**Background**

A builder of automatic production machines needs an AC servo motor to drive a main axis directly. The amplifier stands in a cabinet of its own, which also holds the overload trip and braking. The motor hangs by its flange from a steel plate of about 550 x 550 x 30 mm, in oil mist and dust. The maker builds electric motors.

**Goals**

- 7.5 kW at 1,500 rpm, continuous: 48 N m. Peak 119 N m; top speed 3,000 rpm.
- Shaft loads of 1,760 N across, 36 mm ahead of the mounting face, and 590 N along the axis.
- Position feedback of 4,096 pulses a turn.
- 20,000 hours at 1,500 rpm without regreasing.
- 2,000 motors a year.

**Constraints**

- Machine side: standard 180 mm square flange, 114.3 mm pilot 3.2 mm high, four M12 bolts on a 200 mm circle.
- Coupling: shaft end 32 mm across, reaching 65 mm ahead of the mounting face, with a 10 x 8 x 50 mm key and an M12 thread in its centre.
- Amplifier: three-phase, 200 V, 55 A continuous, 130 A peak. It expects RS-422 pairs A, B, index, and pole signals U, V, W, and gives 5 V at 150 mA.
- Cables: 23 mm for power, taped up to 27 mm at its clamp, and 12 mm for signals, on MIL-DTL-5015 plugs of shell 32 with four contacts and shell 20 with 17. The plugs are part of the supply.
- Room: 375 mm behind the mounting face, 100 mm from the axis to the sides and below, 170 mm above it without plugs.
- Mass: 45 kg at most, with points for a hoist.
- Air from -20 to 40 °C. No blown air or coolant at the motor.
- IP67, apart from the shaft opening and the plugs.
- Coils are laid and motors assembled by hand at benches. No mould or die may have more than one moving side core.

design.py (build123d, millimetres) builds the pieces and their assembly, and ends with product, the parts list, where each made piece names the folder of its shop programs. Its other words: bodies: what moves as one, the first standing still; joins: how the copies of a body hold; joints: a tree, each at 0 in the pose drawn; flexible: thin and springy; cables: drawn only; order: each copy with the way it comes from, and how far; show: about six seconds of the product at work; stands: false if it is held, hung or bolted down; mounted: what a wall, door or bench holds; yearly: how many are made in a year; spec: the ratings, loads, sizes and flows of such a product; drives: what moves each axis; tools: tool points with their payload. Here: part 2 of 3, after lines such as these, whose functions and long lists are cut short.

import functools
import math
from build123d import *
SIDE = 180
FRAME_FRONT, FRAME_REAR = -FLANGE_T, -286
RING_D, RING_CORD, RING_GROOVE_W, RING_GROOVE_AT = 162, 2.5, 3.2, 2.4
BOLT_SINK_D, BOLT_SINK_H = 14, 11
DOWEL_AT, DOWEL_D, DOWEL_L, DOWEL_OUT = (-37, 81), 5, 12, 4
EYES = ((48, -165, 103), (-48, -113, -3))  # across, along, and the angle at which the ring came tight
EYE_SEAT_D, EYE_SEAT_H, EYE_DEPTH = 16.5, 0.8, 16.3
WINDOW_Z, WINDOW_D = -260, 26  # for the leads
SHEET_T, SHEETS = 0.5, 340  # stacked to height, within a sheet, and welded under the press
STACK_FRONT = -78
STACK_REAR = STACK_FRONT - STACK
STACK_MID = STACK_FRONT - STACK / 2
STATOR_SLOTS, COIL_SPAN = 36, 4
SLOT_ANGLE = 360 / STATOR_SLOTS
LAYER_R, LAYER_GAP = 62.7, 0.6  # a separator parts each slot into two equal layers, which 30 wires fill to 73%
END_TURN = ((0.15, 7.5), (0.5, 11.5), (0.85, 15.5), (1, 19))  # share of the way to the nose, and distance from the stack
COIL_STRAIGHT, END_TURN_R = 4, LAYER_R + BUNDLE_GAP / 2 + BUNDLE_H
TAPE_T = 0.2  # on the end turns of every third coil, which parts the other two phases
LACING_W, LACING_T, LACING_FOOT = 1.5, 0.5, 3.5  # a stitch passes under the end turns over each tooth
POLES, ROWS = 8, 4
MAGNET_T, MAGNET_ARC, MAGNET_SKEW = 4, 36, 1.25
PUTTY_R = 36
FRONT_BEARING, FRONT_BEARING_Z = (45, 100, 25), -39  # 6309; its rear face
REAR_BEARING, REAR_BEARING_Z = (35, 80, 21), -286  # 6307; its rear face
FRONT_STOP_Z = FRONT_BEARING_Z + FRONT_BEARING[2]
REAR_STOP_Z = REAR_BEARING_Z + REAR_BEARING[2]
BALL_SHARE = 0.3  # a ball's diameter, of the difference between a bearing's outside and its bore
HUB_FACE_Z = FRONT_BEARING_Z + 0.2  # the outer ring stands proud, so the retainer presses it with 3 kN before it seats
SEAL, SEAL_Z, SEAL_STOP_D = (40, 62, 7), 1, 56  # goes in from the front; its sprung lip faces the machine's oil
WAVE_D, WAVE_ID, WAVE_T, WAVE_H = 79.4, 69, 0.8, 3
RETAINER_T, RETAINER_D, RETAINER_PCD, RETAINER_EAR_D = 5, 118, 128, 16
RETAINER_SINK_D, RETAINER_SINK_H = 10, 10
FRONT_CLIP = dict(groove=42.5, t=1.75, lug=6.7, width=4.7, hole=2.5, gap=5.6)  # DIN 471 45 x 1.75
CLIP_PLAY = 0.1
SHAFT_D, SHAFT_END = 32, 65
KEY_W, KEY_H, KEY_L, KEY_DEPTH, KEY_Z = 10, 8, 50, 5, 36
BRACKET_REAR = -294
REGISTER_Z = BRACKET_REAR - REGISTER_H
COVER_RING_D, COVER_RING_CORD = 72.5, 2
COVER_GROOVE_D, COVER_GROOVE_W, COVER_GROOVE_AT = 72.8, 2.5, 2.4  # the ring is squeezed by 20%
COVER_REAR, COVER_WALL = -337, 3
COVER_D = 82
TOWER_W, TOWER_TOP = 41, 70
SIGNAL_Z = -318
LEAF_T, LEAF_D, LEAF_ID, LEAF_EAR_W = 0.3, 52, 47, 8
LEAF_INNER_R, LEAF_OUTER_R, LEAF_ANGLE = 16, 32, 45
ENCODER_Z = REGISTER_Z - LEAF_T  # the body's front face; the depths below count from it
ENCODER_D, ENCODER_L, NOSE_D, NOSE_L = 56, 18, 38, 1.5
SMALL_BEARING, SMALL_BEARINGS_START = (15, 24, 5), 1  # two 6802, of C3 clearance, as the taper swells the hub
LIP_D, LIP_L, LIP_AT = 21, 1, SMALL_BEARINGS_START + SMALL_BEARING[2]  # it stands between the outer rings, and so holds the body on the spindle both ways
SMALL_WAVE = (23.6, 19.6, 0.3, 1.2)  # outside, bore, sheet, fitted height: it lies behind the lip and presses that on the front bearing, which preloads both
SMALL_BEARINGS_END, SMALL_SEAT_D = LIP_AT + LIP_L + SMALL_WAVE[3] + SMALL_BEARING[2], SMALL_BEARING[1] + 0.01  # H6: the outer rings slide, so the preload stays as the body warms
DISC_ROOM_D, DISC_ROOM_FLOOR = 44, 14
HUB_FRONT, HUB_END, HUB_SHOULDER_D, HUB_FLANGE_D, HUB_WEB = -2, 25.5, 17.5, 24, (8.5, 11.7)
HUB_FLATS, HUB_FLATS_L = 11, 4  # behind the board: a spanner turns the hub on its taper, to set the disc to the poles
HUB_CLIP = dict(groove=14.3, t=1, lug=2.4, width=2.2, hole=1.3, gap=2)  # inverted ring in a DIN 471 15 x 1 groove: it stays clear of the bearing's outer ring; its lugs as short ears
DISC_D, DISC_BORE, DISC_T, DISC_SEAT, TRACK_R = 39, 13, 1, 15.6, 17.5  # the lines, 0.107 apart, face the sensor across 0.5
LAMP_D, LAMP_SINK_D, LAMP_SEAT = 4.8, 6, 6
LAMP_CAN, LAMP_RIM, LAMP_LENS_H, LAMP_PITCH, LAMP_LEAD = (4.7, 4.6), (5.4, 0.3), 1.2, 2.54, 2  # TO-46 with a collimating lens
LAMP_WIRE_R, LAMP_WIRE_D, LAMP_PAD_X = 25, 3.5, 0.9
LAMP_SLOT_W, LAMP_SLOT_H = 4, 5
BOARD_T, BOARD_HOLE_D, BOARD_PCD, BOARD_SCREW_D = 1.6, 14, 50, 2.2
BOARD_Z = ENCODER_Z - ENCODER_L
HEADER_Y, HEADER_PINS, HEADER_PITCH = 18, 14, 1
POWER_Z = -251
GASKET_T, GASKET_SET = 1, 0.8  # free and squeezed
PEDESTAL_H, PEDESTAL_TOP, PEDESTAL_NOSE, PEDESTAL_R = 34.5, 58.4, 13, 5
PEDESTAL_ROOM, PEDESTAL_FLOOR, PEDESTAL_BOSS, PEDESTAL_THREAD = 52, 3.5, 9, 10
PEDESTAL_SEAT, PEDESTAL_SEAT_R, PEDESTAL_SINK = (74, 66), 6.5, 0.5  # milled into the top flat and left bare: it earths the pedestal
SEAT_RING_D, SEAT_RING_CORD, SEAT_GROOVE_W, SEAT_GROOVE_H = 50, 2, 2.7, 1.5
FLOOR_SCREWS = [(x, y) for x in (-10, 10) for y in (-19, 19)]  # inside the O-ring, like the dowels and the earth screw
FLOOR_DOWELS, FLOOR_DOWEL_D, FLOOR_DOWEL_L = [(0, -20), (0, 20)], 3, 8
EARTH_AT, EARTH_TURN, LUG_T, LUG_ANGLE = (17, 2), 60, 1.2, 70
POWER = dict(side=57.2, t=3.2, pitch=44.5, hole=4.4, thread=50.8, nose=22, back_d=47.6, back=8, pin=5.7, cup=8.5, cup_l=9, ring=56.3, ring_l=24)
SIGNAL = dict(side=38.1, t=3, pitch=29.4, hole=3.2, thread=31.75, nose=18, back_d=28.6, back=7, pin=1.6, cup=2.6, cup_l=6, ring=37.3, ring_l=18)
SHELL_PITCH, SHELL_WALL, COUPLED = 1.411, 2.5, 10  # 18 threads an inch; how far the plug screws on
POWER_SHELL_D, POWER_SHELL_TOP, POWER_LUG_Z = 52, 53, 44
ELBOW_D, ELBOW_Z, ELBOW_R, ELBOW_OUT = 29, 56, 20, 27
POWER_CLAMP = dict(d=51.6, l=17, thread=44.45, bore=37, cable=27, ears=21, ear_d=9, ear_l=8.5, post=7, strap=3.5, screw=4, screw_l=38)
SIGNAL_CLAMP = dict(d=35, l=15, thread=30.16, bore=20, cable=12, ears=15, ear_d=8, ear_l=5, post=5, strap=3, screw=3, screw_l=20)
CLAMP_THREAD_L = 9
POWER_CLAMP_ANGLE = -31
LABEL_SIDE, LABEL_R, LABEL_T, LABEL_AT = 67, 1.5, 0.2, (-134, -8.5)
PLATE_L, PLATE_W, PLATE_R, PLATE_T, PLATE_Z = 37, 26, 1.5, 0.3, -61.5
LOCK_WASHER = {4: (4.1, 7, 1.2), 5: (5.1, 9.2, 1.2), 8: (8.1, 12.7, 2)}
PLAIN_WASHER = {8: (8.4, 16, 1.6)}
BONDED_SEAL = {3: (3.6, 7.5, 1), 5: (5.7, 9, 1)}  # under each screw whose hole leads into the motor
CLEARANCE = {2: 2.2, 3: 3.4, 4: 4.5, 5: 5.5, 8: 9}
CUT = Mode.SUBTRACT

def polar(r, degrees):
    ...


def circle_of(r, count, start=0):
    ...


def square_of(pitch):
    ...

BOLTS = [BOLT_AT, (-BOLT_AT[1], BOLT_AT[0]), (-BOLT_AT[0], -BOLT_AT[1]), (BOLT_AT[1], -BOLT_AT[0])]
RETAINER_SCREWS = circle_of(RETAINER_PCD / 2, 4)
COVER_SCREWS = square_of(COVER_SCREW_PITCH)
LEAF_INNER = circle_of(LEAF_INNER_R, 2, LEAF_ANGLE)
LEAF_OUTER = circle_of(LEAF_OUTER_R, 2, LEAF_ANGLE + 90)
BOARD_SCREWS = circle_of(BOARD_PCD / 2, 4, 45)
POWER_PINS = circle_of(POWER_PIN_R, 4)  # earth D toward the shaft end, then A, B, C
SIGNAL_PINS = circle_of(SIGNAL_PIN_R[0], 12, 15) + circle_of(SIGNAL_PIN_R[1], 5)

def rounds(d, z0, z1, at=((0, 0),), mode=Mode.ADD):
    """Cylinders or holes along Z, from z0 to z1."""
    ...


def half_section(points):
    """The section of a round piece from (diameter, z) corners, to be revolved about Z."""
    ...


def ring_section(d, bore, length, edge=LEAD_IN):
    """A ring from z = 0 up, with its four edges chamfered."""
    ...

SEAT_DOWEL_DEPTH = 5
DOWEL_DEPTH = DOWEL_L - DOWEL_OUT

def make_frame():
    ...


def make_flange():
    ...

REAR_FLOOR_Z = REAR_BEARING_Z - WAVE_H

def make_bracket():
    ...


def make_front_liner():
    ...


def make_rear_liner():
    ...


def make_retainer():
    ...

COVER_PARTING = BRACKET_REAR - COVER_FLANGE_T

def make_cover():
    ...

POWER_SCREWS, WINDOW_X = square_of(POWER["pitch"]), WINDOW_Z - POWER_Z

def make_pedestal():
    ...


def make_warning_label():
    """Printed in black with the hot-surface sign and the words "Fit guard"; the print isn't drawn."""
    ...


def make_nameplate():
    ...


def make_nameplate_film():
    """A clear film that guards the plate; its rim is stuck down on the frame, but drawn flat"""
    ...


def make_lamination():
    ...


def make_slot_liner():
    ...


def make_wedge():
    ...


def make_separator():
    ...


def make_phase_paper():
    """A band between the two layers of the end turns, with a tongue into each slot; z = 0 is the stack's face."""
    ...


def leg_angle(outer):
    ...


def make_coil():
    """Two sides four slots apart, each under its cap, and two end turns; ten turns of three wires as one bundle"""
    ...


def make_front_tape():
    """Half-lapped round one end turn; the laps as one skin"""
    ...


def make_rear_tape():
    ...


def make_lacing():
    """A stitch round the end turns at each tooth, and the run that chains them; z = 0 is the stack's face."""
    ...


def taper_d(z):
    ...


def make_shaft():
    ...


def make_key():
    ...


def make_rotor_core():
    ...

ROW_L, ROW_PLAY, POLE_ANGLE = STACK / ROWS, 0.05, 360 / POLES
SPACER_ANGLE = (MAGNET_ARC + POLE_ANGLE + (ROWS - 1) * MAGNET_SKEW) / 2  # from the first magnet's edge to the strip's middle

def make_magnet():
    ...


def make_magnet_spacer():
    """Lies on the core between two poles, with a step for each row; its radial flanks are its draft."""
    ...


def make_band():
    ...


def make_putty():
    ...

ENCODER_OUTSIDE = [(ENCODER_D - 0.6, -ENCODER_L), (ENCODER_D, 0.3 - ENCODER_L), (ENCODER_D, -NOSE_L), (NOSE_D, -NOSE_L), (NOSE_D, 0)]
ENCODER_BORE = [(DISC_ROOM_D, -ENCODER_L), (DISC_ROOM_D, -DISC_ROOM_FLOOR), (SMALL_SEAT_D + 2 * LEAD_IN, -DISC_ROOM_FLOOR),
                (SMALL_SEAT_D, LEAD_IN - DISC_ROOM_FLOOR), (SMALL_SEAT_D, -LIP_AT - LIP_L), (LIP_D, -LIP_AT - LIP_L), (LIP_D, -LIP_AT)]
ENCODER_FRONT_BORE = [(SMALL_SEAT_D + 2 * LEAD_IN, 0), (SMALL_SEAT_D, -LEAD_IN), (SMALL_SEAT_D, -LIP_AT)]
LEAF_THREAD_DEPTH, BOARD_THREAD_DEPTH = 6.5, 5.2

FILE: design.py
def make_encoder_body():
    with BuildPart() as body:
        revolve(half_section([*ENCODER_OUTSIDE, *ENCODER_FRONT_BORE, *ENCODER_BORE[::-1]]), Axis.Z)
        rounds(LAMP_D, 0, -DISC_ROOM_FLOOR, [(0, -TRACK_R)], CUT)
        rounds(LAMP_SINK_D, 0, -LAMP_SEAT, [(0, -TRACK_R)], CUT)
        rounds(LAMP_WIRE_D, 0, -ENCODER_L, [(0, -LAMP_WIRE_R)], CUT)
        with BuildSketch():
            with Locations((0, -(TRACK_R + LAMP_WIRE_R) / 2)):
                SlotCenterToCenter(LAMP_WIRE_R - TRACK_R, LAMP_SLOT_W, rotation=90)
        extrude(amount=-LAMP_SLOT_H, mode=CUT)
        rounds(3, 0, -LEAF_THREAD_DEPTH, LEAF_INNER, CUT)
        rounds(2, -ENCODER_L, BOARD_THREAD_DEPTH - ENCODER_L, BOARD_SCREWS, CUT)
    return body.part


HUB_D = SMALL_BEARING[0] - 0.02  # the thin rings slide on and are bonded
HUB_OUTSIDE = [(HUB_D - 0.6, -HUB_FRONT), (HUB_D, -HUB_FRONT - 0.6), (HUB_D, -SMALL_BEARINGS_END), (HUB_SHOULDER_D, -SMALL_BEARINGS_END),
               (HUB_SHOULDER_D, -SMALL_BEARINGS_END - 1), (HUB_FLANGE_D, -SMALL_BEARINGS_END - 1), (HUB_FLANGE_D, -DISC_SEAT)]
DISC_SEAT_D = DISC_BORE - 0.1  # room to centre the lines on the running spindle before the glue is cured
HUB_BACK = [(DISC_SEAT_D - 0.6, -HUB_END), (DISC_SEAT_D, 0.3 - HUB_END), (DISC_SEAT_D, -DISC_SEAT)]
HUB_THREAD = 5  # the M4 hub screw passes through; an M5 screw in its place forces the hub off the taper
HUB_TAPER = [(taper_d(ENCODER_Z - HUB_FRONT), -HUB_FRONT), (taper_d(ENCODER_Z - HUB_WEB[0]), -HUB_WEB[0]), (HUB_THREAD, -HUB_WEB[0])]
HUB_GROOVE = (-SMALL_BEARINGS_START - CLIP_PLAY, HUB_CLIP["t"] - SMALL_BEARINGS_START)  # the preload holds the circlip on the front flank
HUB_SINK_D = 8


def make_encoder_hub():
    with BuildPart() as hub:
        revolve(half_section([*HUB_OUTSIDE, *HUB_BACK[::-1], (HUB_THREAD, -HUB_END), *HUB_TAPER[::-1]]), Axis.Z)
        revolve(half_section([(d, z) for d, zs in ((HUB_CLIP["groove"], HUB_GROOVE), (HUB_FLANGE_D, HUB_GROOVE[::-1])) for z in zs]), Axis.Z, mode=CUT)
        rounds(HUB_SINK_D, -HUB_WEB[1], -HUB_END, mode=CUT)
        with BuildSketch(Plane.XY.offset(-HUB_END)):
            with GridLocations(0, HUB_FLATS + DISC_BORE, 1, 2):
                Rectangle(DISC_BORE, DISC_BORE)
        extrude(amount=HUB_FLATS_L, mode=CUT)
    return hub.part


def leaf_outline():
    """A gimbal ring without preload: stiff against turning, soft along the shaft, and narrow enough to follow the tail as the rear bearing shifts in its seat.
    The outer holes are slots, to trim the last degree once the hub is set to the poles."""
    with BuildSketch() as outline:
        Circle(LEAF_D / 2)
        Circle(LEAF_ID / 2, mode=CUT)
        with PolarLocations((LEAF_INNER_R + LEAF_ID / 2 - 2) / 2, 2, LEAF_ANGLE):
            RectangleRounded(LEAF_ID / 2 - LEAF_INNER_R + 9, LEAF_EAR_W, 2)
        with PolarLocations((LEAF_OUTER_R + LEAF_D / 2) / 2, 2, LEAF_ANGLE + 90):
            RectangleRounded(LEAF_OUTER_R - LEAF_D / 2 + 7, LEAF_EAR_W + 2, 2)
        with Locations(*LEAF_INNER):
            Circle(CLEARANCE[3] / 2, mode=CUT)
        with PolarLocations(LEAF_OUTER_R, 2, LEAF_ANGLE + 90):
            SlotCenterToCenter(2, CLEARANCE[3], rotation=90, mode=CUT)
    return outline.sketch


def make_leaf_spring():
    outline = leaf_outline()
    with BuildPart() as leaf:
        extrude(outline, LEAF_T, dir=(0, 0, 1))
    return leaf.part


def make_board():
    with BuildPart() as board:
        rounds(ENCODER_D, 0, BOARD_T)
        rounds(BOARD_HOLE_D, 0, BOARD_T, mode=CUT)
        rounds(BOARD_SCREW_D, 0, BOARD_T, BOARD_SCREWS, CUT)
    return board.part


def make_disc():
    with BuildPart() as disc:
        rounds(DISC_D, 0, DISC_T)
        rounds(DISC_BORE, 0, DISC_T, mode=CUT)
    return disc.part


def make_lamp():
    """z = 0 is the face of its rim that seats; the light leaves along Z."""
    (d, length), (rim_d, rim_t) = LAMP_CAN, LAMP_RIM
    with BuildPart() as lamp:
        with BuildSketch(Plane.XZ):
            with BuildLine():
                Polyline((0, length + LAMP_LENS_H), (0, -rim_t), (rim_d / 2, -rim_t), (rim_d / 2, 0), (d / 2, 0), (d / 2, length), (0.43 * d, length))
                TangentArc((0, length + LAMP_LENS_H), (0.43 * d, length), tangent=(1, 0))
            make_face()
        revolve(axis=Axis.Z)
        rounds(0.45, -rim_t - LAMP_LEAD, -rim_t, circle_of(LAMP_PITCH / 2, 2))
    return lamp.part


def make_harness_plug():
    """A latching side-entry header with its keyed plug; the wires leave along Y."""
    width = (HEADER_PINS - 1) * HEADER_PITCH
    with BuildPart() as plug:
        Box(width + 3.4, 4.1, 4.3, align=(Align.CENTER, Align.CENTER, Align.MIN))
        with Locations((0, 3, 2.1)):
            Box(width + 2.5, 2.4, 3)
        with Locations((0, 2.6, 4.1)):
            Box(6, 3, 1.2)
    return plug.part


# ---------------------------------------------------------------- connectors (z = 0 is the underside of the receptacle's flange)

def receptacle(size, pins):
    top = size["t"] + size["nose"]
    with BuildPart() as shell:
        with BuildSketch():
            RectangleRounded(size["side"], size["side"], (size["side"] - size["pitch"]) / 2 - 1)
        extrude(amount=size["t"])
        rounds(size["hole"], 0, size["t"], square_of(size["pitch"]), CUT)
        rounds(size["thread"], size["t"], top)
        rounds(size["thread"] - 2 * SHELL_WALL, top - 13, top, mode=CUT)
        rounds(size["pin"], top - 13, top - 3, pins)
        rounds(size["back_d"], -size["back"], 0)
        rounds(size["cup"], -size["back"] - size["cup_l"], -size["back"], pins)
    return shell.part


def receptacle_gasket(size):
    with BuildPart() as gasket:
        with BuildSketch():
            RectangleRounded(size["side"], size["side"], (size["side"] - size["pitch"]) / 2 - 1)
            Circle(size["back_d"] / 2 + 0.2, mode=CUT)
            with Locations(*square_of(size["pitch"])):
                Circle(size["hole"] / 2, mode=CUT)
        extrude(amount=GASKET_T)
    return gasket.part


def coupling(size, pins):
    """A plug's front: the knurled coupling ring round the barrel with its sockets."""
    top = size["t"] + size["nose"]
    start = top - COUPLED
    with BuildPart() as front:
        revolve(half_section([(size["thread"], start), (size["ring"] - 1, start), (size["ring"], start + 0.5), (size["ring"], start + size["ring_l"] - 1.5),
                              (size["ring"] - 3, start + size["ring_l"]), (0, start + size["ring_l"]), (0, top - 12.5),
                              (size["thread"] - 2 * SHELL_WALL - 0.3, top - 12.5), (size["thread"] - 2 * SHELL_WALL - 0.3, top), (size["thread"], top)]), Axis.Z)
        rounds(size["pin"], top - 12.5, top - 2.5, pins, CUT)
        rounds(1.6, start + 3, start + size["ring_l"] - 4, circle_of(size["ring"] / 2 + 0.3, 36, 5), CUT)
    return front.part


def ring_top(size):
    return size["t"] + size["nose"] - COUPLED + size["ring_l"]


def make_power_plug():
    """Straight plug with a split back shell, which two screws hold together."""
    front, base = coupling(POWER, POWER_PINS), ring_top(POWER)
    with BuildPart() as plug:
        add(front)
        revolve(half_section([(0, base), (POWER_SHELL_D, base), (POWER_SHELL_D, POWER_SHELL_TOP - 1), (POWER_SHELL_D - 2, POWER_SHELL_TOP),
                              (POWER_CLAMP["thread"], POWER_SHELL_TOP + 2), (POWER_CLAMP["thread"], POWER_SHELL_TOP + 2 + CLAMP_THREAD_L),
                              (0, POWER_SHELL_TOP + 2 + CLAMP_THREAD_L)]), Axis.Z)
        for side in (1, -1):
            with Locations(Location((0, side * (POWER_SHELL_D / 2 + 1), POWER_LUG_Z), (0, 90 * side, 0))):
                Cylinder(4.5, 14)
                rounds(6.5, 7, 10)
        rounds(POWER_CLAMP["bore"] + 2, base, POWER_SHELL_TOP + 2 + CLAMP_THREAD_L, mode=CUT)
        rounds(POWER["cup"], base, base + 4, POWER_PINS)
    return plug.part


def make_signal_plug():
    """Elbow plug with a split back shell; its outlet points along -Y."""
    front, base = coupling(SIGNAL, SIGNAL_PINS), ring_top(SIGNAL)
    bend = ELBOW_R * (1 - math.sqrt(0.5))
    with BuildPart() as plug:
        add(front)
        with BuildLine(Plane.YZ) as path:
            Line((0, base), (0, ELBOW_Z - ELBOW_R))
            ThreePointArc((0, ELBOW_Z - ELBOW_R), (-bend, ELBOW_Z - bend), (-ELBOW_R, ELBOW_Z))
            Line((-ELBOW_R, ELBOW_Z), (-ELBOW_OUT, ELBOW_Z))
        with BuildSketch(Plane.XY.offset(base)):
            Circle(ELBOW_D / 2)
            Rectangle(3, ELBOW_D + 1.5)  # the seam between the halves
            Circle(ELBOW_D / 2 - SHELL_WALL, mode=CUT)
        sweep(path=path.line)
        with BuildSketch(Plane.XY.offset(base)):
            Circle(ELBOW_D / 2 + 2.5)
            Circle(ELBOW_D / 2 - 1, mode=CUT)
        extrude(amount=5)
        with BuildSketch(Plane.XZ.offset(ELBOW_OUT)):
            with Locations((0, ELBOW_Z)):
                Circle(SIGNAL_CLAMP["thread"] / 2)
                Circle(ELBOW_D / 2 - SHELL_WALL, mode=CUT)
        extrude(amount=CLAMP_THREAD_L)
    return plug.part


def clamp_body(size):
    """A cable clamp's threaded cap with two posts; the screws pass through them along X."""
    with BuildPart() as body:
        revolve(half_section([(size["thread"], 0), (size["d"] - 1, 0), (size["d"], 0.5), (size["d"], size["l"] - 1), (size["d"] - 2, size["l"]),
                              (size["bore"], size["l"]), (size["bore"], CLAMP_THREAD_L), (size["thread"], CLAMP_THREAD_L)]), Axis.Z)
        with BuildSketch(Plane.YZ):
            with Locations(*[(y, size["l"] + size["ear_d"] / 2) for y in (size["ears"], -size["ears"])]):
                Circle(size["ear_d"] / 2)
                Rectangle(size["ear_d"] - 1, size["ear_d"] / 2 + 1, align=(Align.CENTER, Align.MAX))
                Circle(size["screw"] / 2 + 0.2, mode=CUT)
        extrude(amount=size["post"] / 2, both=True)
    return body.part


def clamp_saddle(size):
    """One of a clamp's two saddles: it arches over the cable on +X; the ear on -Y is tapped."""
    with BuildPart() as saddle:
        with BuildSketch():
            Circle(size["cable"] / 2 + size["strap"])
            with Locations((size["post"] / 2, 0)):
                Rectangle(size["ear_l"], 2 * size["ears"], align=(Align.MIN, Align.CENTER))
            Circle(size["cable"] / 2, mode=CUT)
            split(bisect_by=Plane.YZ.offset(size["post"] / 2))
        extrude(amount=size["ear_d"] / 2 - 0.3, both=True)
        for y, hole in ((size["ears"], size["screw"] + 0.4), (-size["ears"], size["screw"])):
            with Locations(Location(((size["post"] + size["ear_l"]) / 2, y, 0), (0, 90, 0))):
                Cylinder(size["ear_d"] / 2 - 0.1, size["ear_l"])
                Cylinder(hole / 2, size["ear_l"], mode=CUT)
    return saddle.part


LUG_BARREL, BUSH_L = Pos(-8, 0, 3.4) * Rot(0, -LUG_ANGLE, 0), 10


def make_lead_bush():
    with BuildPart() as bush:
        revolve(half_section([(WINDOW_D - 2, 1.5), (WINDOW_D + 2, 1.5), (WINDOW_D + 2, 0), (WINDOW_D - 0.1, 0), (WINDOW_D - 0.1, 1 - BUSH_L), (WINDOW_D - 1, -BUSH_L),
                              (WINDOW_D - 3, -BUSH_L), (WINDOW_D - 3, 1)]), Axis.Z)
    return bush.part


def make_earth_lug():
    """A ring terminal whose barrel, on -X, is bent up."""
    with BuildPart() as lug:
        with BuildSketch():
            Circle(5.5)
            Rectangle(10, 5, align=(Align.MAX, Align.CENTER))
            Circle(2.65, mode=CUT)
        extrude(amount=LUG_T)
        with Locations(LUG_BARREL):
            rounds(6.5, -0.5, 6)
            rounds(4.5, 1, 6, mode=CUT)
    return lug.part


# ---------------------------------------------------------------- standard parts

def make_eyebolt():
    """JIS B 1168 M8; the ring lies in the XZ plane."""
    with BuildPart() as eye:
        revolve(half_section([(0, -15), (6.6, -15), (8, -14.3), (8, 0), (16, 0), (16, 2), (14, 4), (7, 6), (0, 6)]), Axis.Z)
        with Locations(Location((0, 0, 17), (90, 0, 0))):
            Torus(13.15, 3.15)
    return eye.part


def cap_screw(d, length):
    head, key = {4: (7, 3), 5: (8.5, 4), 8: (13, 6)}[d]
    with BuildPart() as screw:
        revolve(half_section([(0, -length), (0.8 * d, -length), (d, 0.1 * d - length), (d, 0), (head, 0), (head, 0.9 * d), (head - 0.2 * d, d), (0, d)]), Axis.Z)
        with BuildSketch(Plane.XY.offset(d)):
            RegularPolygon(key / 2, 6, major_radius=False)
        extrude(amount=-0.55 * d, mode=CUT)
    return screw.part


def pan_screw(d, length):
    head, high = {2: (4, 1.6), 3: (5.6, 2.4), 4: (8, 3.1), 5: (9.5, 3.7)}[d]
    with BuildPart() as screw:
        rounds(head, 0, high)
        fillet(screw.edges().sort_by(Axis.Z)[-1], 0.55 * high)
        rounds(d, -length, 0)
        chamfer(screw.edges().sort_by(Axis.Z)[0], 0.12 * d)
        with BuildSketch(Plane.XY.offset(high)):
            Rectangle(d, 0.22 * d)
            Rectangle(0.22 * d, d)
        extrude(amount=-0.55 * high, mode=CUT)
    return screw.part


def plain_washer(bore, d, t):
    with BuildPart() as washer:
        rounds(d, 0, t)
        rounds(bore, 0, t, mode=CUT)
    return washer.part


def spring_washer(bore, d, t):
    with BuildPart() as washer:
        rounds(d, 0, t)
        rounds(bore, 0, t, mode=CUT)
        Box(d, 0.6, t, align=(Align.MIN, Align.CENTER, Align.MIN), mode=CUT)
    return washer.part


def dowel_pin(d, length):
    with BuildPart() as dowel:
        rounds(d, 0, length)
        chamfer(dowel.edges().filter_by(GeomType.CIRCLE), d / 10)
    return dowel.part


def inner_ring(bore, d, width):
    with BuildPart() as ring:
        revolve(ring_section(bore + 0.3 * (d - bore), bore, width, width / 20), Axis.Z)
        with Locations((0, 0, width / 2)):
            Torus((bore + d) / 4, BALL_SHARE * (d - bore) / 2 + 0.03, mode=CUT)
    return ring.part


def outer_ring(bore, d, width):
    """With both shields, which stand back from its faces, and the balls as one ring"""
    lip, land, edge = bore + 0.3 * (d - bore) + 0.1, d - 0.3 * (d - bore), width / 20
    with BuildPart() as ring:
        revolve(half_section([(land, 0), (d - 2 * edge, 0), (d, edge), (d, width - edge), (d - 2 * edge, width), (land, width),
                              (land, width - edge), (lip, width - edge), (lip, edge), (land, edge)]), Axis.Z)
        with Locations((0, 0, width / 2)):
            Torus((bore + d) / 4, BALL_SHARE * (d - bore) / 2)
    return ring.part


def circlip(groove, t, lug, width, hole, gap):
    inner, across = groove / 2, gap / 2 + hole
    with BuildPart() as clip:
        with BuildSketch():
            with Locations((0, 0.2 * width)):
                Circle(inner + 0.8 * width)
            with Locations((-across, -0.6 * inner), (across, -0.6 * inner)):
                Rectangle(2 * hole, inner + lug, align=(Align.CENTER, Align.MAX))
            Circle(inner + lug, mode=Mode.INTERSECT)
            Circle(inner, mode=CUT)
            Rectangle(gap, inner + 2 * lug, align=(Align.CENTER, Align.MAX), mode=CUT)
            down = math.sqrt((inner + lug - hole) ** 2 - across**2)
            with Locations((-across, -down), (across, -down)):
                Circle(hole / 2, mode=CUT)
        extrude(amount=t)
    return clip.part


def wave_washer(outside, bore, t, height):
    wave = (height - t) / 2
    rims = [Edge.make_spline([(*polar(d / 2, a), wave + wave * math.cos(math.radians(3 * a))) for a in range(0, 360, 10)], periodic=True) for d in (bore, outside)]
    with BuildPart() as washer:
        extrude(Face.make_surface_from_curves(*rims), amount=t, dir=(0, 0, 1))
    return washer.part


def make_shaft_seal():
    """The side toward the bearing lies on z = 0; a dust lip, and the main lip under its garter spring, with grease between them."""
    bore, d, w = SEAL
    case = [(0.93, 0), (1, 0.1), (1, 0.9), (0.93, 1), (0.76, 1), (0.72, 0.95), (0.72, 0.28)]
    lips = [(0.3, 0.28), (0.25, 0.42), (0.3, 0.56), (0.4, 0.62), (0.4, 0.72), (0.3, 0.78), (0.36, 0.88), (0.3, 0.95), (0.23, 0.95), (0, 0.76), (0, 0.7),
            (0.2, 0.28), (0.2, 0.19), (0, 0.1), (0, 0.04), (0.22, 0)]
    with BuildPart() as seal:
        revolve(half_section([(bore + a * (d - bore), b * w) for a, b in case] + [(bore + 2 * a * w, b * w) for a, b in lips]), Axis.Z)
    return seal.part


def o_ring(bore, cord):
    with BuildPart() as ring:
        Torus((bore + cord) / 2, cord / 2)
    return ring.part


# ---------------------------------------------------------------- places

AXIS_HEIGHT = SIDE / 2
MOTOR = Location(Plane(origin=(0, 0, AXIS_HEIGHT), x_dir=(0, 1, 0), z_dir=(1, 0, 0)))
BACK = Rot(0, 180, 0)  # faces the rear
PEDESTAL = Pos(POWER_Z, 0, SIDE - PEDESTAL_SINK)
FLOOR = PEDESTAL * Pos(0, 0, PEDESTAL_FLOOR)
POWER_SEAT = PEDESTAL * Pos(0, 0, PEDESTAL_H + GASKET_SET)
SIGNAL_SEAT = Pos(SIGNAL_Z, 0, AXIS_HEIGHT + TOWER_TOP + GASKET_SET)
SQUEEZED = Pos(0, 0, -(GASKET_T + GASKET_SET) / 2)  # a gasket in the gap under a seat
POWER_CLAMP_AT = POWER_SEAT * Pos(0, 0, POWER_SHELL_TOP + 2) * Rot(0, 0, POWER_CLAMP_ANGLE)
SIGNAL_CLAMP_AT = SIGNAL_SEAT * Pos(0, -ELBOW_OUT, ELBOW_Z) * Rot(90, 0, 0) * Rot(0, 0, 90)
EARTH = FLOOR * Pos(*EARTH_AT) * Rot(0, 0, EARTH_TURN)
BOARD = MOTOR * Pos(0, 0, BOARD_Z) * BACK

# The winding. Coil k lies at 40 k electrical degrees. Each phase has four like paths, nine slots apart; a path is three coils in series:
# two neighbours one way round, and a single coil, a pole away, the other way round. The phases lie at 220, 340 and 100 degrees.
PHASE_STARTS, PATH_STARTS = (5, 8, 11), range(0, STATOR_SLOTS, 9)
NEIGHBOUR, SINGLE = 1, -4  # from a path's first coil
PATHS = [start + k for k in PATH_STARTS for start in PHASE_STARTS]
TAPED = sorted((first + SINGLE) % STATOR_SLOTS for first in PATHS)


def at(z, x=0, y=0):
    return MOTOR * Pos(x, y, z)


def over(washer):
    return Pos(0, 0, washer[2])


def saddles(place, size):
    return [place * Pos(0, 0, size["l"] + size["ear_d"] / 2) * Rot(0, 0, turn) for turn in (0, 180)]


def saddle_screws(place, size):
    return [p * Pos(size["post"] / 2 + size["ear_l"], size["ears"], 0) * Rot(0, 90, 0) for p in saddles(place, size)]


if __name__ == "__main__":
    lamination, slot_liner, wedge, coil, lacing, magnet = make_lamination(), make_slot_liner(), make_wedge(), make_coil(), make_lacing(), make_magnet()
    slots = [at(STACK_MID) * Rot(0, 0, k * SLOT_ANGLE) for k in range(STATOR_SLOTS)]
    separator, putty, dowel, eyebolt, frame_ring = make_separator(), make_putty(), dowel_pin(DOWEL_D, DOWEL_L), make_eyebolt(), o_ring(RING_D, RING_CORD)
    phase_paper, front_tape, rear_tape, magnet_spacer = make_phase_paper(), make_front_tape(), make_rear_tape(), make_magnet_spacer()
    stack_faces = (at(STACK_FRONT), at(STACK_REAR) * BACK)
    frame_bolt, retainer_screw, cover_screw = cap_screw(8, 25), cap_screw(5, 35), cap_screw(4, 12)
    lock_washer, small_lock_washer, eye_washer = *(spring_washer(*LOCK_WASHER[d]) for d in (8, 4)), plain_washer(*PLAIN_WASHER[8])
    signal_seal, retainer_seal = (plain_washer(*BONDED_SEAL[d]) for d in (3, 5))
    frame_seats = [*[at(-BOLT_SINK_H, *p) for p in BOLTS], *[at(BRACKET_REAR, *p) * BACK for p in BOLTS]]
    retainer_seats = [at(-RETAINER_SINK_H, *p) for p in RETAINER_SCREWS]
    cover_seats, hub_seat = [at(COVER_PARTING, *p) * BACK for p in COVER_SCREWS], at(ENCODER_Z - HUB_WEB[1]) * BACK
    power_seats, signal_seats = ([seat * Pos(*p, size["t"]) for p in square_of(size["pitch"])] for seat, size in ((POWER_SEAT, POWER), (SIGNAL_SEAT, SIGNAL)))
    eye_seats = [Pos(z, x, SIDE - EYE_SEAT_H) * Rot(0, 0, turn) for x, z, turn in EYES]
    shell_screw, signal_screw, leaf_screw, board_screw = pan_screw(4, 12), pan_screw(3, 10), pan_screw(3, 6), pan_screw(2, 6)
    small_inner, small_outer = inner_ring(*SMALL_BEARING), outer_ring(*SMALL_BEARING)
    small_bearings = [at(ENCODER_Z - depth) for depth in (LIP_AT, SMALL_BEARINGS_END)]
    floor_seats, floor_dowel = [FLOOR * Pos(*p) for p in FLOOR_SCREWS], dowel_pin(FLOOR_DOWEL_D, FLOOR_DOWEL_L)
    power_saddle, signal_saddle = clamp_saddle(POWER_CLAMP), clamp_saddle(SIGNAL_CLAMP)
    power_screw, signal_clamp_screw = (pan_screw(size["screw"], size["screw_l"]) for size in (POWER_CLAMP, SIGNAL_CLAMP))
    ring_at = RING_GROOVE_AT + RING_GROOVE_W / 2
    assembly = Compound(children=[
        MOTOR * make_frame(),  # Frame-1
        MOTOR * make_flange(),  # Flange-1
        MOTOR * make_bracket(),  # Rear bracket-1
        MOTOR * make_cover(),  # Encoder cover-1
        at(HUB_FACE_Z) * make_front_liner(),  # Front liner-1
        at(REAR_STOP_Z) * BACK * make_rear_liner(),  # Rear liner-1
        at(FRONT_BEARING_Z - RETAINER_T) * make_retainer(),  # Bearing retainer-1
        *[at(STACK_FRONT - (k + 1) * SHEET_T) * lamination for k in range(SHEETS)],  # Lamination
        *[slot * slot_liner for slot in slots],  # Slot liner
        *[slot * wedge for slot in slots],  # Slot wedge
        *[slot * separator for slot in slots],  # Layer separator
        *[slot * coil for slot in slots],  # Coil
        *[face * phase_paper for face in stack_faces],  # Phase paper
        *[at(STACK_FRONT) * Rot(0, 0, k * SLOT_ANGLE) * front_tape for k in TAPED],  # Front phase tape
        *[at(STACK_REAR) * Rot(0, 0, k * SLOT_ANGLE) * rear_tape for k in TAPED],  # Rear phase tape
        *[face * lacing for face in stack_faces],  # Lacing
        MOTOR * make_shaft(),  # Shaft-1
        at(KEY_Z, 0, KEY_DEPTH - SHAFT_D / 2) * Rot(90, 0, 90) * make_key(),  # Key-1
        at(STACK_REAR) * make_rotor_core(),  # Rotor core-1
        *[at(STACK_REAR + row * ROW_L) * Rot(0, 0, pole * POLE_ANGLE + row * MAGNET_SKEW) * magnet for row in range(ROWS) for pole in range(POLES)],  # Magnet
        *[at(STACK_REAR) * Rot(0, 0, pole * POLE_ANGLE + SPACER_ANGLE) * magnet_spacer for pole in range(POLES)],  # Magnet spacer
        at(STACK_REAR) * make_band(),  # Rotor band-1
        *[place * putty for place in (at(STACK_FRONT, 0, PUTTY_R), at(STACK_REAR, 0, PUTTY_R) * BACK)],  # Balance weight
        at(FRONT_BEARING_Z) * inner_ring(*FRONT_BEARING),  # Front bearing inner-1
        at(FRONT_BEARING_Z) * outer_ring(*FRONT_BEARING),  # Front bearing outer-1
        at(REAR_BEARING_Z) * inner_ring(*REAR_BEARING),  # Rear bearing inner-1
        at(REAR_BEARING_Z) * outer_ring(*REAR_BEARING),  # Rear bearing outer-1
        at(FRONT_STOP_Z) * circlip(**FRONT_CLIP),  # Shaft circlip-1
        at(REAR_FLOOR_Z) * wave_washer(WAVE_D, WAVE_ID, WAVE_T, WAVE_H),  # Wave washer-1
        at(SEAL_Z - SEAL[2]) * make_shaft_seal(),  # Shaft seal-1
        *[at(z) * frame_ring for z in (FRAME_FRONT - ring_at, FRAME_REAR + ring_at)],  # Frame O-ring
        at(BRACKET_REAR - COVER_GROOVE_AT - COVER_GROOVE_W / 2) * o_ring(COVER_RING_D, COVER_RING_CORD),  # Cover O-ring-1
        *[at(z, *DOWEL_AT) * dowel for z in (FRAME_FRONT - DOWEL_DEPTH, FRAME_REAR - DOWEL_OUT)],  # Dowel
        *[seat * lock_washer for seat in frame_seats],  # Lock washer
        *[seat * over(LOCK_WASHER[8]) * frame_bolt for seat in frame_seats],  # Frame screw
        *[seat * retainer_seal for seat in retainer_seats],  # Retainer screw seal
        *[seat * over(BONDED_SEAL[5]) * retainer_screw for seat in retainer_seats],  # Retainer screw
        *[seat * small_lock_washer for seat in (*cover_seats, hub_seat, *floor_seats, *power_seats)],  # Small lock washer
        *[seat * over(LOCK_WASHER[4]) * cover_screw for seat in cover_seats],  # Cover screw
        at(ENCODER_Z) * make_encoder_body(),  # Encoder body-1
        at(ENCODER_Z) * make_encoder_hub(),  # Encoder hub-1
        *[place * small_inner for place in small_bearings],  # Encoder bearing inner
        *[place * small_outer for place in small_bearings],  # Encoder bearing outer
        small_bearings[1] * Pos(0, 0, SMALL_BEARING[2]) * wave_washer(*SMALL_WAVE),  # Encoder wave washer-1
        at(ENCODER_Z - SMALL_BEARINGS_START) * circlip(**HUB_CLIP),  # Hub circlip-1
        at(ENCODER_Z - DISC_SEAT) * BACK * make_disc(),  # Code disc-1
        at(ENCODER_Z - LAMP_SEAT, 0, -TRACK_R) * BACK * make_lamp(),  # Infrared lamp-1
        at(ENCODER_Z) * make_leaf_spring(),  # Leaf spring-1
        BOARD * make_board(),  # Encoder board-1
        BOARD * Pos(0, HEADER_Y, BOARD_T) * make_harness_plug(),  # Harness plug-1
        hub_seat * over(LOCK_WASHER[4]) * cap_screw(4, 12),  # Hub screw-1
        *[at(REGISTER_Z, *p) * leaf_screw for p in LEAF_INNER],  # Leaf screw
        *[at(ENCODER_Z, *p) * BACK * leaf_screw for p in LEAF_OUTER],  # Leaf screw
        *[BOARD * Pos(*p, BOARD_T) * board_screw for p in BOARD_SCREWS],  # Board screw
        FLOOR * Pos(WINDOW_X, 0) * make_lead_bush(),  # Lead bush-1
        EARTH * make_earth_lug(),  # Earth lug-1
        EARTH * Pos(0, 0, LUG_T) * spring_washer(*LOCK_WASHER[5]),  # Earth washer-1

        EARTH * Pos(0, 0, LUG_T) * over(LOCK_WASHER[5]) * pan_screw(5, 12),  # Earth screw-1
        PEDESTAL * Pos(0, 0, -SEAT_GROOVE_H / 2) * o_ring(SEAT_RING_D, SEAT_RING_CORD),  # Pedestal O-ring-1
        *[PEDESTAL * Pos(*p, -SEAT_DOWEL_DEPTH) * floor_dowel for p in FLOOR_DOWELS],  # Pedestal dowel
        PEDESTAL * make_pedestal(),  # Pedestal-1
        *[seat * over(LOCK_WASHER[4]) * cover_screw for seat in floor_seats],  # Pedestal screw
        POWER_SEAT * SQUEEZED * receptacle_gasket(POWER),  # Power gasket-1
        POWER_SEAT * receptacle(POWER, POWER_PINS),  # Power receptacle-1
        *[seat * over(LOCK_WASHER[4]) * shell_screw for seat in power_seats],  # Power receptacle screw
        POWER_SEAT * make_power_plug(),  # Power plug-1
        POWER_CLAMP_AT * clamp_body(POWER_CLAMP),  # Power clamp-1
        *[place * power_saddle for place in saddles(POWER_CLAMP_AT, POWER_CLAMP)],  # Power saddle
        *[place * power_screw for place in saddle_screws(POWER_CLAMP_AT, POWER_CLAMP)],  # Power clamp screw
        SIGNAL_SEAT * SQUEEZED * receptacle_gasket(SIGNAL),  # Signal gasket-1
        SIGNAL_SEAT * receptacle(SIGNAL, SIGNAL_PINS),  # Signal receptacle-1
        *[seat * signal_seal for seat in signal_seats],  # Receptacle screw seal
        *[seat * over(BONDED_SEAL[3]) * signal_screw for seat in signal_seats],  # Receptacle screw
        SIGNAL_SEAT * make_signal_plug(),  # Signal plug-1
        SIGNAL_CLAMP_AT * clamp_body(SIGNAL_CLAMP),  # Signal clamp-1
        *[place * signal_saddle for place in saddles(SIGNAL_CLAMP_AT, SIGNAL_CLAMP)],  # Signal saddle
        *[place * signal_clamp_screw for place in saddle_screws(SIGNAL_CLAMP_AT, SIGNAL_CLAMP)],  # Signal clamp screw
        *[seat * eye_washer for seat in eye_seats],  # Eyebolt washer
        *[seat * over(PLAIN_WASHER[8]) * eyebolt for seat in eye_seats],  # Eyebolt
        Pos(*LABEL_AT, SIDE) * make_warning_label(),  # Warning label-1
        Pos(PLATE_Z, 0, SIDE) * make_nameplate(),  # Nameplate-1
        Pos(PLATE_Z, 0, SIDE + PLATE_T) * make_nameplate_film(),  # Nameplate film-1
    ])


# ---------------------------------------------------------------- the product

def copies(name, count):
    return [f"{name}-{k + 1}" for k in range(count)]


def point(place, x=0, y=0, z=0):
    return [round(v, 2) for v in (place * Pos(x, y, z)).position]


def cable(d, finish, points, start, end):
    """A lead through points, which leaves along start and arrives along end."""
    ways = [start, *[list((Vector(b) - Vector(a)).normalized()) for a, b in zip(points, points[2:])], end]
    return {"d": d, "finish": finish, "through": [["housing", list(p), list(way)] for p, way in zip(points, ways)]}


def cup(seat, size, pin):
    return point(seat, *pin, -size["back"] - size["cup_l"])


def coil_end(coil, level, outer):
    """Where a wire leaves a coil's rear end turn, as (radius, angle, z): its start on the outer leg, its finish on the inner one."""
    share, out = END_TURN[level]
    way = 1 if outer else -1
    return LAYER_R + way * (END_TURN_R - LAYER_R - 0.5), SLOT_ANGLE * coil + (1 - share) * leg_angle(outer), STACK_REAR - out


def sleeved(d, places):
    """A link in glass sleeving through places (radius, angle, z)."""
    points = [point(MOTOR, *polar(r, angle), z) for r, angle, z in places]
    return cable(d, "#e8dcb0 plastic", points, *[list((Vector(q) - Vector(p)).normalized()) for p, q in (points[:2], points[-2:])])


def coil_link(d, start, end):
    """Runs round the end turns from one coil to another, and lies on their lacing in between."""
    (r, a, z), b = start, end[1]
    count, lift = max(round(abs(b - a) / 15), 2), math.copysign(d / 2 + 0.6 + TAPE_T + LACING_T, r - LAYER_R)
    return sleeved(d, [start, *[(r + lift, a + (b - a) * k / count, z) for k in range(1, count)], end])


def crossover(coil):
    """From a coil's finish to its neighbour's start, in the valley between their noses."""
    start, end = coil_end(coil, NOSE, False), coil_end(coil + NEIGHBOUR, NOSE, True)
    arc = [polar(END_TURN_R - LAYER_R - 1.5, angle) for angle in (140, 90, 40)]
    return sleeved(2.2, [start, *[(LAYER_R + out, (start[1] + end[1]) / 2, start[2] - back) for out, back in arc], end])


def looped_lead(colour, pin, bends, end):
    """From its solder cup once round a loop in the pedestal, so that the receptacle lifts out far enough to solder it, and on to end."""
    places = [POWER_SEAT * Pos(*pin, -POWER["back"] - POWER["cup_l"]) * Rot(180, 0, 0)]
    for turn, angle, r in bends:
        start, steps = places[-1] * Rot(0, 0, turn), math.ceil(angle / 30)
        places += [start * Pos(r, 0) * Rot(0, angle * (k + 1) / steps, 0) * Pos(-r, 0) for k in range(steps)]
    points, ways = [*map(point, places[:-1]), end], [[round(v, 3) for v in place.z_axis.direction] for place in places]
    return {"d": LEAD_D, "finish": colour, "through": [["housing", p, way] for p, way in zip(points, ways)]}


def phase_lead(colour, pin, level):
    """Down through the bush, and over the end turns to the start of its phase's first coil."""
    r, angle, z = coil_end(PHASE_STARTS[level], level, True)
    return looped_lead(colour, pin, PHASE_BENDS[level], point(MOTOR, *polar(r, angle), z))


def earth_lead():
    return looped_lead(EARTH_COLOUR, POWER_PINS[0], EARTH_BENDS, point(EARTH * LUG_BARREL, z=6))


def harness_wire(k, pin, colour):
    """From the board's plug once round behind the board, so that the cover comes off far enough to unplug it, and up the tower.
    Wire k starts at pin k + 1, which count from the board's +X: +5 V red, 0 V black, then the pairs A, B, Z, U, V, W."""
    across, deep = k % 4 - 1.5, k // 4 - 1.5
    loop = [point(MOTOR, *polar(HARNESS_R + across, angle), HARNESS_Z + deep) for angle in range(50, -226, -55)]
    plug = point(BOARD, ((HEADER_PINS - 1) / 2 - k) * HEADER_PITCH, HEADER_Y + 4.2, BOARD_T + 2.1)
    return cable(0.7, colour, [plug, *loop, point(MOTOR, across - 5, COVER_D / 2 - 6, HARNESS_Z + 4 + deep), cup(SIGNAL_SEAT, SIGNAL, pin)], UP, UP)


def thread(male, d, pitch, start, end):
    return {"male": male, "d": d, "pitch": pitch, "from": list(start), "to": list(end)}


def shell_thread(male, size):
    top = size["t"] + size["nose"]
    return thread(male, size["thread"], SHELL_PITCH, (0, 0, top - COUPLED), (0, 0, top))


def clamp_pieces(name, size, title, grams):
    ear = (size["post"] / 2, size["post"] / 2 + size["ear_l"])
    pitch = {3: 0.5, 4: 0.7}[size["screw"]]
    return {f"{name} clamp": {"bought": title, "material": "aluminium", "finish": OLIVE, "grams": grams,
                              "threads": [thread(False, size["thread"], SHELL_PITCH, (0, 0, 0), (0, 0, CLAMP_THREAD_L))]},
            f"{name} saddle": {"bought": f"saddle for {title}", "material": "aluminium", "finish": OLIVE, "grams": grams / 5,
                               "threads": [thread(False, size["screw"], pitch, (ear[0], -size["ears"], 0), (ear[1], -size["ears"], 0))]},
            f"{name} clamp screw": {"bought": f"ISO7045 M{size['screw']}x{size['screw_l']}", "finish": "#9a9878 paint"}}


def bonded_seal(d):
    bore, outside, t = BONDED_SEAL[d]
    return {"bought": f"bonded sealing washer for M{d}, {bore} x {outside} x {t}, steel with an FKM lip", "material": "steel", "finish": "zinc steel", "grams": 0.2}


def put(names, way, travel):
    return {"put": [names] if isinstance(names, str) else names, "from": list(way), "travel": travel}


def in_place(names, how):
    return {"put": [names] if isinstance(names, str) else names, "in_place": how}


def each(names, places, way, travel):
    """Each copy comes in along a direction of its own place."""
    return [put(name, Vector(point(place, *way)) - Vector(point(place)), travel) for name, place in zip(names, places)]


def clamp_steps(name, place, size):
    return [*each([f"{name} clamp-1"], [place], (0, 0, 1), 20), *each(copies(f"{name} saddle", 2), saddles(place, size), (1, 0, 0), 25),
            *each(copies(f"{name} clamp screw", 2), saddle_screws(place, size), (0, 0, 1), size["screw_l"] + 2)]


FRONT, REAR, UP, DOWN = [1, 0, 0], [-1, 0, 0], [0, 0, 1], [0, 0, -1]
BLACK, OLIVE = "#121314 paint", "#64654a paint"
LAMINATIONS = copies("Lamination", SHEETS)
LINERS, SEPARATORS, WEDGES, COILS = (copies(n, STATOR_SLOTS) for n in ("Slot liner", "Layer separator", "Slot wedge", "Coil"))
MAGNETS = copies("Magnet", POLES * ROWS)
MAGNET_PLACES = [MOTOR * Rot(0, 0, pole * POLE_ANGLE + row * MAGNET_SKEW + MAGNET_ARC / 2) for row in range(ROWS) for pole in range(POLES)]
SPACERS, SPACER_PLACES = copies("Magnet spacer", POLES), [MOTOR * Rot(0, 0, pole * POLE_ANGLE + SPACER_ANGLE) for pole in range(POLES)]
FRONT_TAPES, REAR_TAPES = (copies(f"{end} phase tape", len(TAPED)) for end in ("Front", "Rear"))
PHASE_TAPE = {"bought": "aramid paper insulating tape, class F, 10 x 0.1, 0.5 m, wound half-lapped", "material": "fabric", "finish": "#efe8d0 plastic", "grams": 0.5}
SMALL_WASHERS = copies("Small lock washer", 13)  # four on the cover, one on the hub, four in the pedestal, four on the receptacle
NOSE = len(END_TURN) - 1  # the level of the end turns that lies farthest out
PHASE_PINS, LEAD_D, EARTH_COLOUR = POWER_PINS[:0:-1], 5, "#b5c23c rubber"
# The fine-stranded leads are formed once, before the receptacle is screwed down. Each bend: turn of its plane about the lead, angle, radius
LOOP_R = 10.5
PHASE_BENDS = (((-177, 121, LOOP_R), (60, 117, 11.5), (-10, 132, 11), (95, 121, LOOP_R), (99, 26, 76)),
               ((-7, 82, LOOP_R), (47, 62, LOOP_R), (24, 13, 37), (-19, 173, LOOP_R), (50, 84, 31)),
               ((129, 57, 14), (49, 171, LOOP_R), (-42, 173, LOOP_R), (64, 51, 14), (175, 60, 41)))
EARTH_BENDS = ((-122, 103, LOOP_R), (-75, 139, 13), (38, 30, 36), (-37, 91, LOOP_R), (4, 39, 25))
HARNESS_R, HARNESS_Z, CABLE_SQUEEZE = 27, COVER_REAR + COVER_WALL + 4.5, 1.05
HARNESS_PINS = sorted(SIGNAL_PINS[:HEADER_PINS], key=lambda pin: -pin[1])
CLAMP_TOP = point(POWER_CLAMP_AT, z=POWER_CLAMP["l"] + POWER_CLAMP["ear_d"])[2]
SIGNAL_WAY = [(0, ring_top(SIGNAL)), (-6, ELBOW_Z - 6), (-ELBOW_OUT, ELBOW_Z), (-42, ELBOW_Z), (-56, ELBOW_Z), (-100, ELBOW_Z - 8)]
TAPE_END, TAPE_WAY = (POWER_Z - 7, -15, CLAMP_TOP + 48), (-0.15, -0.6, 0.78)

product = {
    "name": "AC servo motor, 7.5 kW, 180 mm flange",
    "yearly": 2000,
    "pieces": {
        "Frame": {"folder": "frame", "material": "aluminium 6063-T6", "finish": BLACK},
        "Flange": {"folder": "flange", "material": "aluminium A356", "finish": BLACK},
        "Rear bracket": {"folder": "rear_bracket", "material": "aluminium A356", "finish": BLACK},
        "Encoder cover": {"folder": "encoder_cover", "material": "aluminium A380", "finish": BLACK},
        "Pedestal": {"folder": "pedestal", "material": "aluminium A380", "finish": BLACK},
        "Front liner": {"folder": "front_liner", "material": "steel C45", "finish": "steel"},
        "Rear liner": {"folder": "rear_liner", "material": "steel C45", "finish": "steel"},
        "Bearing retainer": {"folder": "bearing_retainer", "material": "mild steel S235", "finish": "zinc steel"},
        "Lamination": {"folder": "lamination", "material": "electrical steel M400-50A", "finish": "steel"},
        # liners, separators, wedges and phase papers are class F polyester film faced with aramid paper; plain PET
        "Slot liner": {"folder": "slot_liner", "material": "PET", "finish": "#efe8d0 plastic", "flexible": True},
        "Layer separator": {"folder": "layer_separator", "material": "PET", "finish": "#efe8d0 plastic", "flexible": True},
        "Slot wedge": {"folder": "slot_wedge", "material": "PET", "finish": "#d9c98f plastic", "flexible": True},
        "Phase paper": {"folder": "phase_paper", "material": "PET", "finish": "#efe8d0 plastic", "flexible": True},
        "Magnet spacer": {"folder": "magnet_spacer", "material": "PBT-GF30", "finish": "black plastic"},
        "Shaft": {"folder": "shaft", "material": "steel C45", "finish": "steel"},
        "Rotor core": {"folder": "rotor_core", "material": "steel C45", "finish": "steel"},
        "Encoder body": {"folder": "encoder_body", "material": "aluminium 6061-T6", "finish": "aluminium"},
        "Encoder hub": {"folder": "encoder_hub", "material": "stainless steel 303", "finish": "stainless steel"},
        "Leaf spring": {"folder": "leaf_spring", "material": "stainless spring steel 301", "finish": "stainless steel", "flexible": True},
        "Encoder board": {"folder": "encoder_board", "material": "FR4", "finish": "green plastic"},
        "Warning label": {"folder": "warning_label", "material": "PET", "finish": "yellow plastic"},
        "Nameplate": {"folder": "nameplate", "material": "aluminium 1050-H14", "finish": "aluminium"},
        "Nameplate film": {"folder": "nameplate_film", "material": "PET", "finish": "clear"},
        "Coil": {"bought": "enamelled copper wire 1.0 mm, class F, 15 m, wound as a motor coil of 10 turns of 3 wires", "material": "copper", "finish": "copper", "grams": 107},
        "Front phase tape": PHASE_TAPE, "Rear phase tape": PHASE_TAPE,
        "Lacing": {"bought": "glass-fibre lacing twine, flat braid 1.5 x 0.5, 3.5 m", "material": "fabric", "finish": "#efe8d0 plastic", "grams": 4},
        "Magnet": {"bought": "NdFeB N38SH arc magnet, R44.5 x R48.5 x 36 deg x 42.4, radial grain, nickel-plated, unmagnetised", "material": "neodymium", "finish": "nickel", "grams": 37},
        "Rotor band": {"bought": "glass-fibre banding tape with epoxy, wound 0.5 thick", "material": "glass fibre", "finish": "#c9bf8a plastic", "grams": 48},
        "Balance weight": {"bought": "epoxy balancing putty", "material": "epoxy", "finish": "#3f6fb0 plastic", "grams": 0.5},
        "Key": {"bought": "parallel key DIN6885 A 10 x 8 x 50, steel C45", "material": "steel C45", "finish": "steel", "grams": 30},
        "Front bearing inner": {"bought": "deep-groove ball bearing 6309-2Z C3, 45 x 100 x 25, polyurea motor grease for 150 C", "material": "bearing steel", "finish": "steel", "grams": 250},
        "Front bearing outer": {"bought": "deep-groove ball bearing 6309-2Z C3, 45 x 100 x 25, polyurea motor grease for 150 C", "material": "bearing steel", "finish": "steel", "grams": 580},
        "Rear bearing inner": {"bought": "deep-groove ball bearing 6307-2Z C3, 35 x 80 x 21, polyurea motor grease for 150 C", "material": "bearing steel", "finish": "steel", "grams": 130},
        "Rear bearing outer": {"bought": "deep-groove ball bearing 6307-2Z C3, 35 x 80 x 21, polyurea motor grease for 150 C", "material": "bearing steel", "finish": "steel", "grams": 320},
        "Encoder bearing inner": {"bought": "deep-groove ball bearing 6802-2Z C3, 15 x 24 x 5, polyurea motor grease for 150 C", "material": "bearing steel", "finish": "steel", "grams": 2.5},
        "Encoder bearing outer": {"bought": "deep-groove ball bearing 6802-2Z C3, 15 x 24 x 5, polyurea motor grease for 150 C", "material": "bearing steel", "finish": "steel", "grams": 4.5},
        "Shaft circlip": {"bought": "shaft circlip DIN 471 45 x 1.75, groove 42.5 x 1.85", "material": "spring steel", "finish": "blackened spring steel", "grams": 7.2, "flexible": True},
        "Hub circlip": {"bought": "inverted shaft circlip AV 15 x 1, groove 14.3 x 1.1", "material": "spring steel", "finish": "blackened spring steel", "grams": 0.7, "flexible": True},
        "Wave washer": {"bought": "wave spring washer for bearing 6307, 79.4 x 69 x 0.8, free height 6, 180 N", "material": "spring steel", "finish": "bright steel", "grams": 7.6},
        "Encoder wave washer": {"bought": "wave spring washer for bearing 6802, 23.6 x 19.6 x 0.3, free height 2, 25 N", "material": "spring steel", "finish": "bright steel", "grams": 0.3},
        "Shaft seal": {"bought": "rotary shaft seal 40 x 62 x 7, type AS, nbr, greased between the lips", "material": "rubber", "finish": "black rubber", "grams": 27},
        # O-rings, gaskets and screw seals are of FKM, as the frame reaches 115 C
        "Frame O-ring": {"bought": f"ORING {RING_D}x{RING_CORD}", "material": "rubber FKM", "finish": "black rubber", "grams": 4.7},
        "Cover O-ring": {"bought": f"ORING {COVER_RING_D}x{COVER_RING_CORD}", "material": "rubber FKM", "finish": "black rubber", "grams": 1.4},
        "Pedestal O-ring": {"bought": f"ORING {SEAT_RING_D}x{SEAT_RING_CORD}", "material": "rubber FKM", "finish": "black rubber", "grams": 0.9},
        "Dowel": {"bought": f"ISO2338 {DOWEL_D}x{DOWEL_L}"},
        "Pedestal dowel": {"bought": f"ISO2338 {FLOOR_DOWEL_D}x{FLOOR_DOWEL_L}"},
        "Frame screw": {"bought": "ISO4762 M8x25", "finish": "blackened steel"},
        "Lock washer": {"bought": "spring lock washer M8, DIN 7980, square section, 8.1 x 12.7 x 2", "material": "spring steel", "finish": "blackened steel", "grams": 1.1},
        "Small lock washer": {"bought": "spring lock washer M4, DIN 7980, square section, 4.1 x 7 x 1.2", "material": "spring steel", "finish": "blackened steel", "grams": 0.2},
        "Retainer screw seal": bonded_seal(5), "Receptacle screw seal": bonded_seal(3),
        "Eyebolt washer": {"bought": "ISO7089 M8", "finish": "brass"},
        # the retainer, receptacle, leaf and board screws go in with thread locker, which is not among the joins
        "Retainer screw": {"bought": "ISO4762 M5x35", "finish": "blackened steel"},
        "Cover screw": {"bought": "ISO4762 M4x12", "finish": "blackened steel"},
        "Hub screw": {"bought": "ISO4762 M4x12"},
        "Leaf screw": {"bought": "ISO7045 M3x6"},
        "Board screw": {"bought": "ISO7045 M2x6"},
        "Pedestal screw": {"bought": "ISO4762 M4x12", "finish": "zinc steel"},
        "Power receptacle screw": {"bought": "ISO7045 M4x12", "finish": "zinc steel"},  # they earth the shell to the pedestal
        "Receptacle screw": {"bought": "ISO7045 M3x10", "finish": "zinc steel"},
        "Earth screw": {"bought": "ISO7045 M5x12"},  # holds the lug on the pedestal's bare floor, and threads into the frame
        "Earth washer": {"bought": "spring lock washer M5, DIN 127 B, 5.1 x 9.2 x 1.2", "material": "spring steel", "finish": "zinc steel", "grams": 0.4},
        "Earth lug": {"bought": "crimp ring terminal M5, bare, 8 mm2", "material": "copper, tinned", "finish": "tin", "grams": 2.4},
        "Lead bush": {"bought": "insulating bush for a 26 mm hole, phenolic, for 150 C", "material": "bakelite", "finish": "black plastic", "grams": 1.9},
        "Code disc": {"bought": "glass code disc 39 x 13 x 1 for an iC-PT sensor, 1024 lines, index and 8-pole tracks", "material": "glass", "finish": "clear", "grams": 2.7},
        "Infrared lamp": {"bought": "infrared encoder LED iC-TL85, TO-46 with collimating lens, 850 nm, 1.5 V 50 mA 0.075 W, leads cut short", "material": "glass", "finish": "clear", "grams": 0.3},
        "Harness plug": {"bought": "connector Samtec Micro Mate T1M-14-GF-SH-L, 14-way, side entry, header with latching plug, gold-plated, 1 A, for 125 C", "material": "LCP plastic", "finish": "white plastic", "grams": 0.8},
        "Power gasket": {"bought": "flange gasket for shell size 32, 1 mm FKM", "material": "rubber FKM", "finish": "black rubber", "grams": 2.5},
        "Signal gasket": {"bought": "flange gasket for shell size 20, 1 mm FKM", "material": "rubber FKM", "finish": "black rubber", "grams": 1.4},
        "Power receptacle": {"bought": "circular connector MS3102A32-17P, 4 pins, 80 A, 900 V", "material": "aluminium", "finish": "#4c4e40 paint", "grams": 130,
                             "threads": [shell_thread(True, POWER)]},
        "Power plug": {"bought": "circular connector plug MS3106B32-17S, straight, 4 sockets, 80 A, 900 V", "material": "aluminium", "finish": OLIVE, "grams": 190,
                       "threads": [shell_thread(False, POWER),
                                   thread(True, POWER_CLAMP["thread"], SHELL_PITCH, (0, 0, POWER_SHELL_TOP + 2), (0, 0, POWER_SHELL_TOP + 2 + CLAMP_THREAD_L))]},
        "Signal receptacle": {"bought": "circular connector MS3102A20-29P, 17 pins, 13 A", "material": "aluminium", "finish": OLIVE, "grams": 40,
                              "threads": [shell_thread(True, SIGNAL)]},
        "Signal plug": {"bought": "circular connector plug MS3108B20-29S, elbow, 17 sockets, 13 A", "material": "aluminium", "finish": OLIVE, "grams": 85,
                        "threads": [shell_thread(False, SIGNAL),
                                    thread(True, SIGNAL_CLAMP["thread"], SHELL_PITCH, (0, -ELBOW_OUT, ELBOW_Z), (0, -ELBOW_OUT - CLAMP_THREAD_L, ELBOW_Z))]},
        **clamp_pieces("Power", POWER_CLAMP, "cable clamp MS3057-20A", 40),
        **clamp_pieces("Signal", SIGNAL_CLAMP, "cable clamp MS3057-12A", 18),
        "Eyebolt": {"bought": "eye bolt JIS B 1168 M8, 80 kg, yellow zinc", "material": "forged steel C15E", "finish": "brass", "grams": 31,
                    "threads": [thread(True, 8, 1.25, (0, 0, -15), (0, 0, 0))]},
    },
    "bodies": {
        "housing": ["Frame-1"],
        "rotor": ["Shaft-1", "Key-1", "Rotor core-1", *MAGNETS, *SPACERS, "Rotor band-1", *copies("Balance weight", 2), "Front bearing inner-1", "Rear bearing inner-1",
                  "Shaft circlip-1", "Encoder hub-1", *copies("Encoder bearing inner", 2), "Hub circlip-1", "Code disc-1", "Small lock washer-5", "Hub screw-1"],
    },
    "joins": [
        *[[a, b, "weld"] for a, b in zip(LAMINATIONS, LAMINATIONS[1:])],  # laser seams in the grooves along the stack
        *[[LAMINATIONS[k], "Frame-1", "press"] for k in (0, SHEETS // 2, -1)],
        *[[LAMINATIONS[k], "Frame-1", "glue"] for k in (SHEETS // 4, 3 * SHEETS // 4)],
        *[[liner, LAMINATIONS[0], "glue"] for liner in LINERS],  # varnish bonds all that is in a slot, along the whole stack; one join each
        *[[coil, slot[(k + side * COIL_SPAN // 2) % STATOR_SLOTS], "glue"] for slot, side in ((LINERS, -1), (SEPARATORS, 1), (WEDGES, -1)) for k, coil in enumerate(COILS)],
        *[[paper, SEPARATORS[0], "glue"] for paper in copies("Phase paper", 2)],
        *[[tape, COILS[k], "tie"] for tapes in (FRONT_TAPES, REAR_TAPES) for tape, k in zip(tapes, TAPED)],
        ["Lacing-1", FRONT_TAPES[0], "tie"], ["Lacing-2", REAR_TAPES[0], "tie"],  # it goes round all the coils, tapes, papers and links; one join each
        ["Flange-1", "Front liner-1", "overmould"], ["Rear bracket-1", "Rear liner-1", "overmould"],  # cast round them
        ["Shaft seal-1", "Flange-1", "press"],  # its rubber case is sold 0.3 over the bore
        *[[dowel, "Frame-1", "press"] for dowel in (*copies("Dowel", 2), *copies("Pedestal dowel", 2))],
        ["Rotor core-1", "Shaft-1", "press"], ["Key-1", "Shaft-1", "press"],
        ["Front bearing inner-1", "Shaft-1", "press"], ["Rear bearing inner-1", "Shaft-1", "press"],
        *[[piece, "Rotor core-1", "glue"] for piece in (*MAGNETS, *SPACERS)],
        ["Rotor band-1", MAGNETS[0], "glue"],  # cured on all the magnets
        *[[weight, "Rotor core-1", "glue"] for weight in copies("Balance weight", 2)],
        *[[ring, "Encoder hub-1", "glue"] for ring in copies("Encoder bearing inner", 2)],
        ["Code disc-1", "Encoder hub-1", "glue"], ["Infrared lamp-1", "Encoder body-1", "glue"],
        ["Harness plug-1", "Encoder board-1", "solder"],  # the header is soldered and the plug latches in it; one piece
        ["Lead bush-1", "Frame-1", "glue"], ["Warning label-1", "Frame-1", "glue"], ["Nameplate-1", "Frame-1", "glue"], ["Nameplate film-1", "Nameplate-1", "glue"],
    ],
    "joints": [{"name": "shaft", "type": "hinge", "on": "housing", "moves": "rotor", "at": [0, 0, AXIS_HEIGHT], "axis": FRONT}],
    # 0.93 N m/A: 48 N m at 52 A, 119 N m at 128 A; 3,000 rpm at most; no gearing and no brake
    "drives": [{"joint": "shaft", "by": ["Coil-1", "Magnet-1"], "rated": 48, "peak": 119, "speed": 18000, "brake": False}],
    "tools": [{"on": "Shaft-1", "at": [KEY_Z, 0, AXIS_HEIGHT], "payload_kg": 180}],
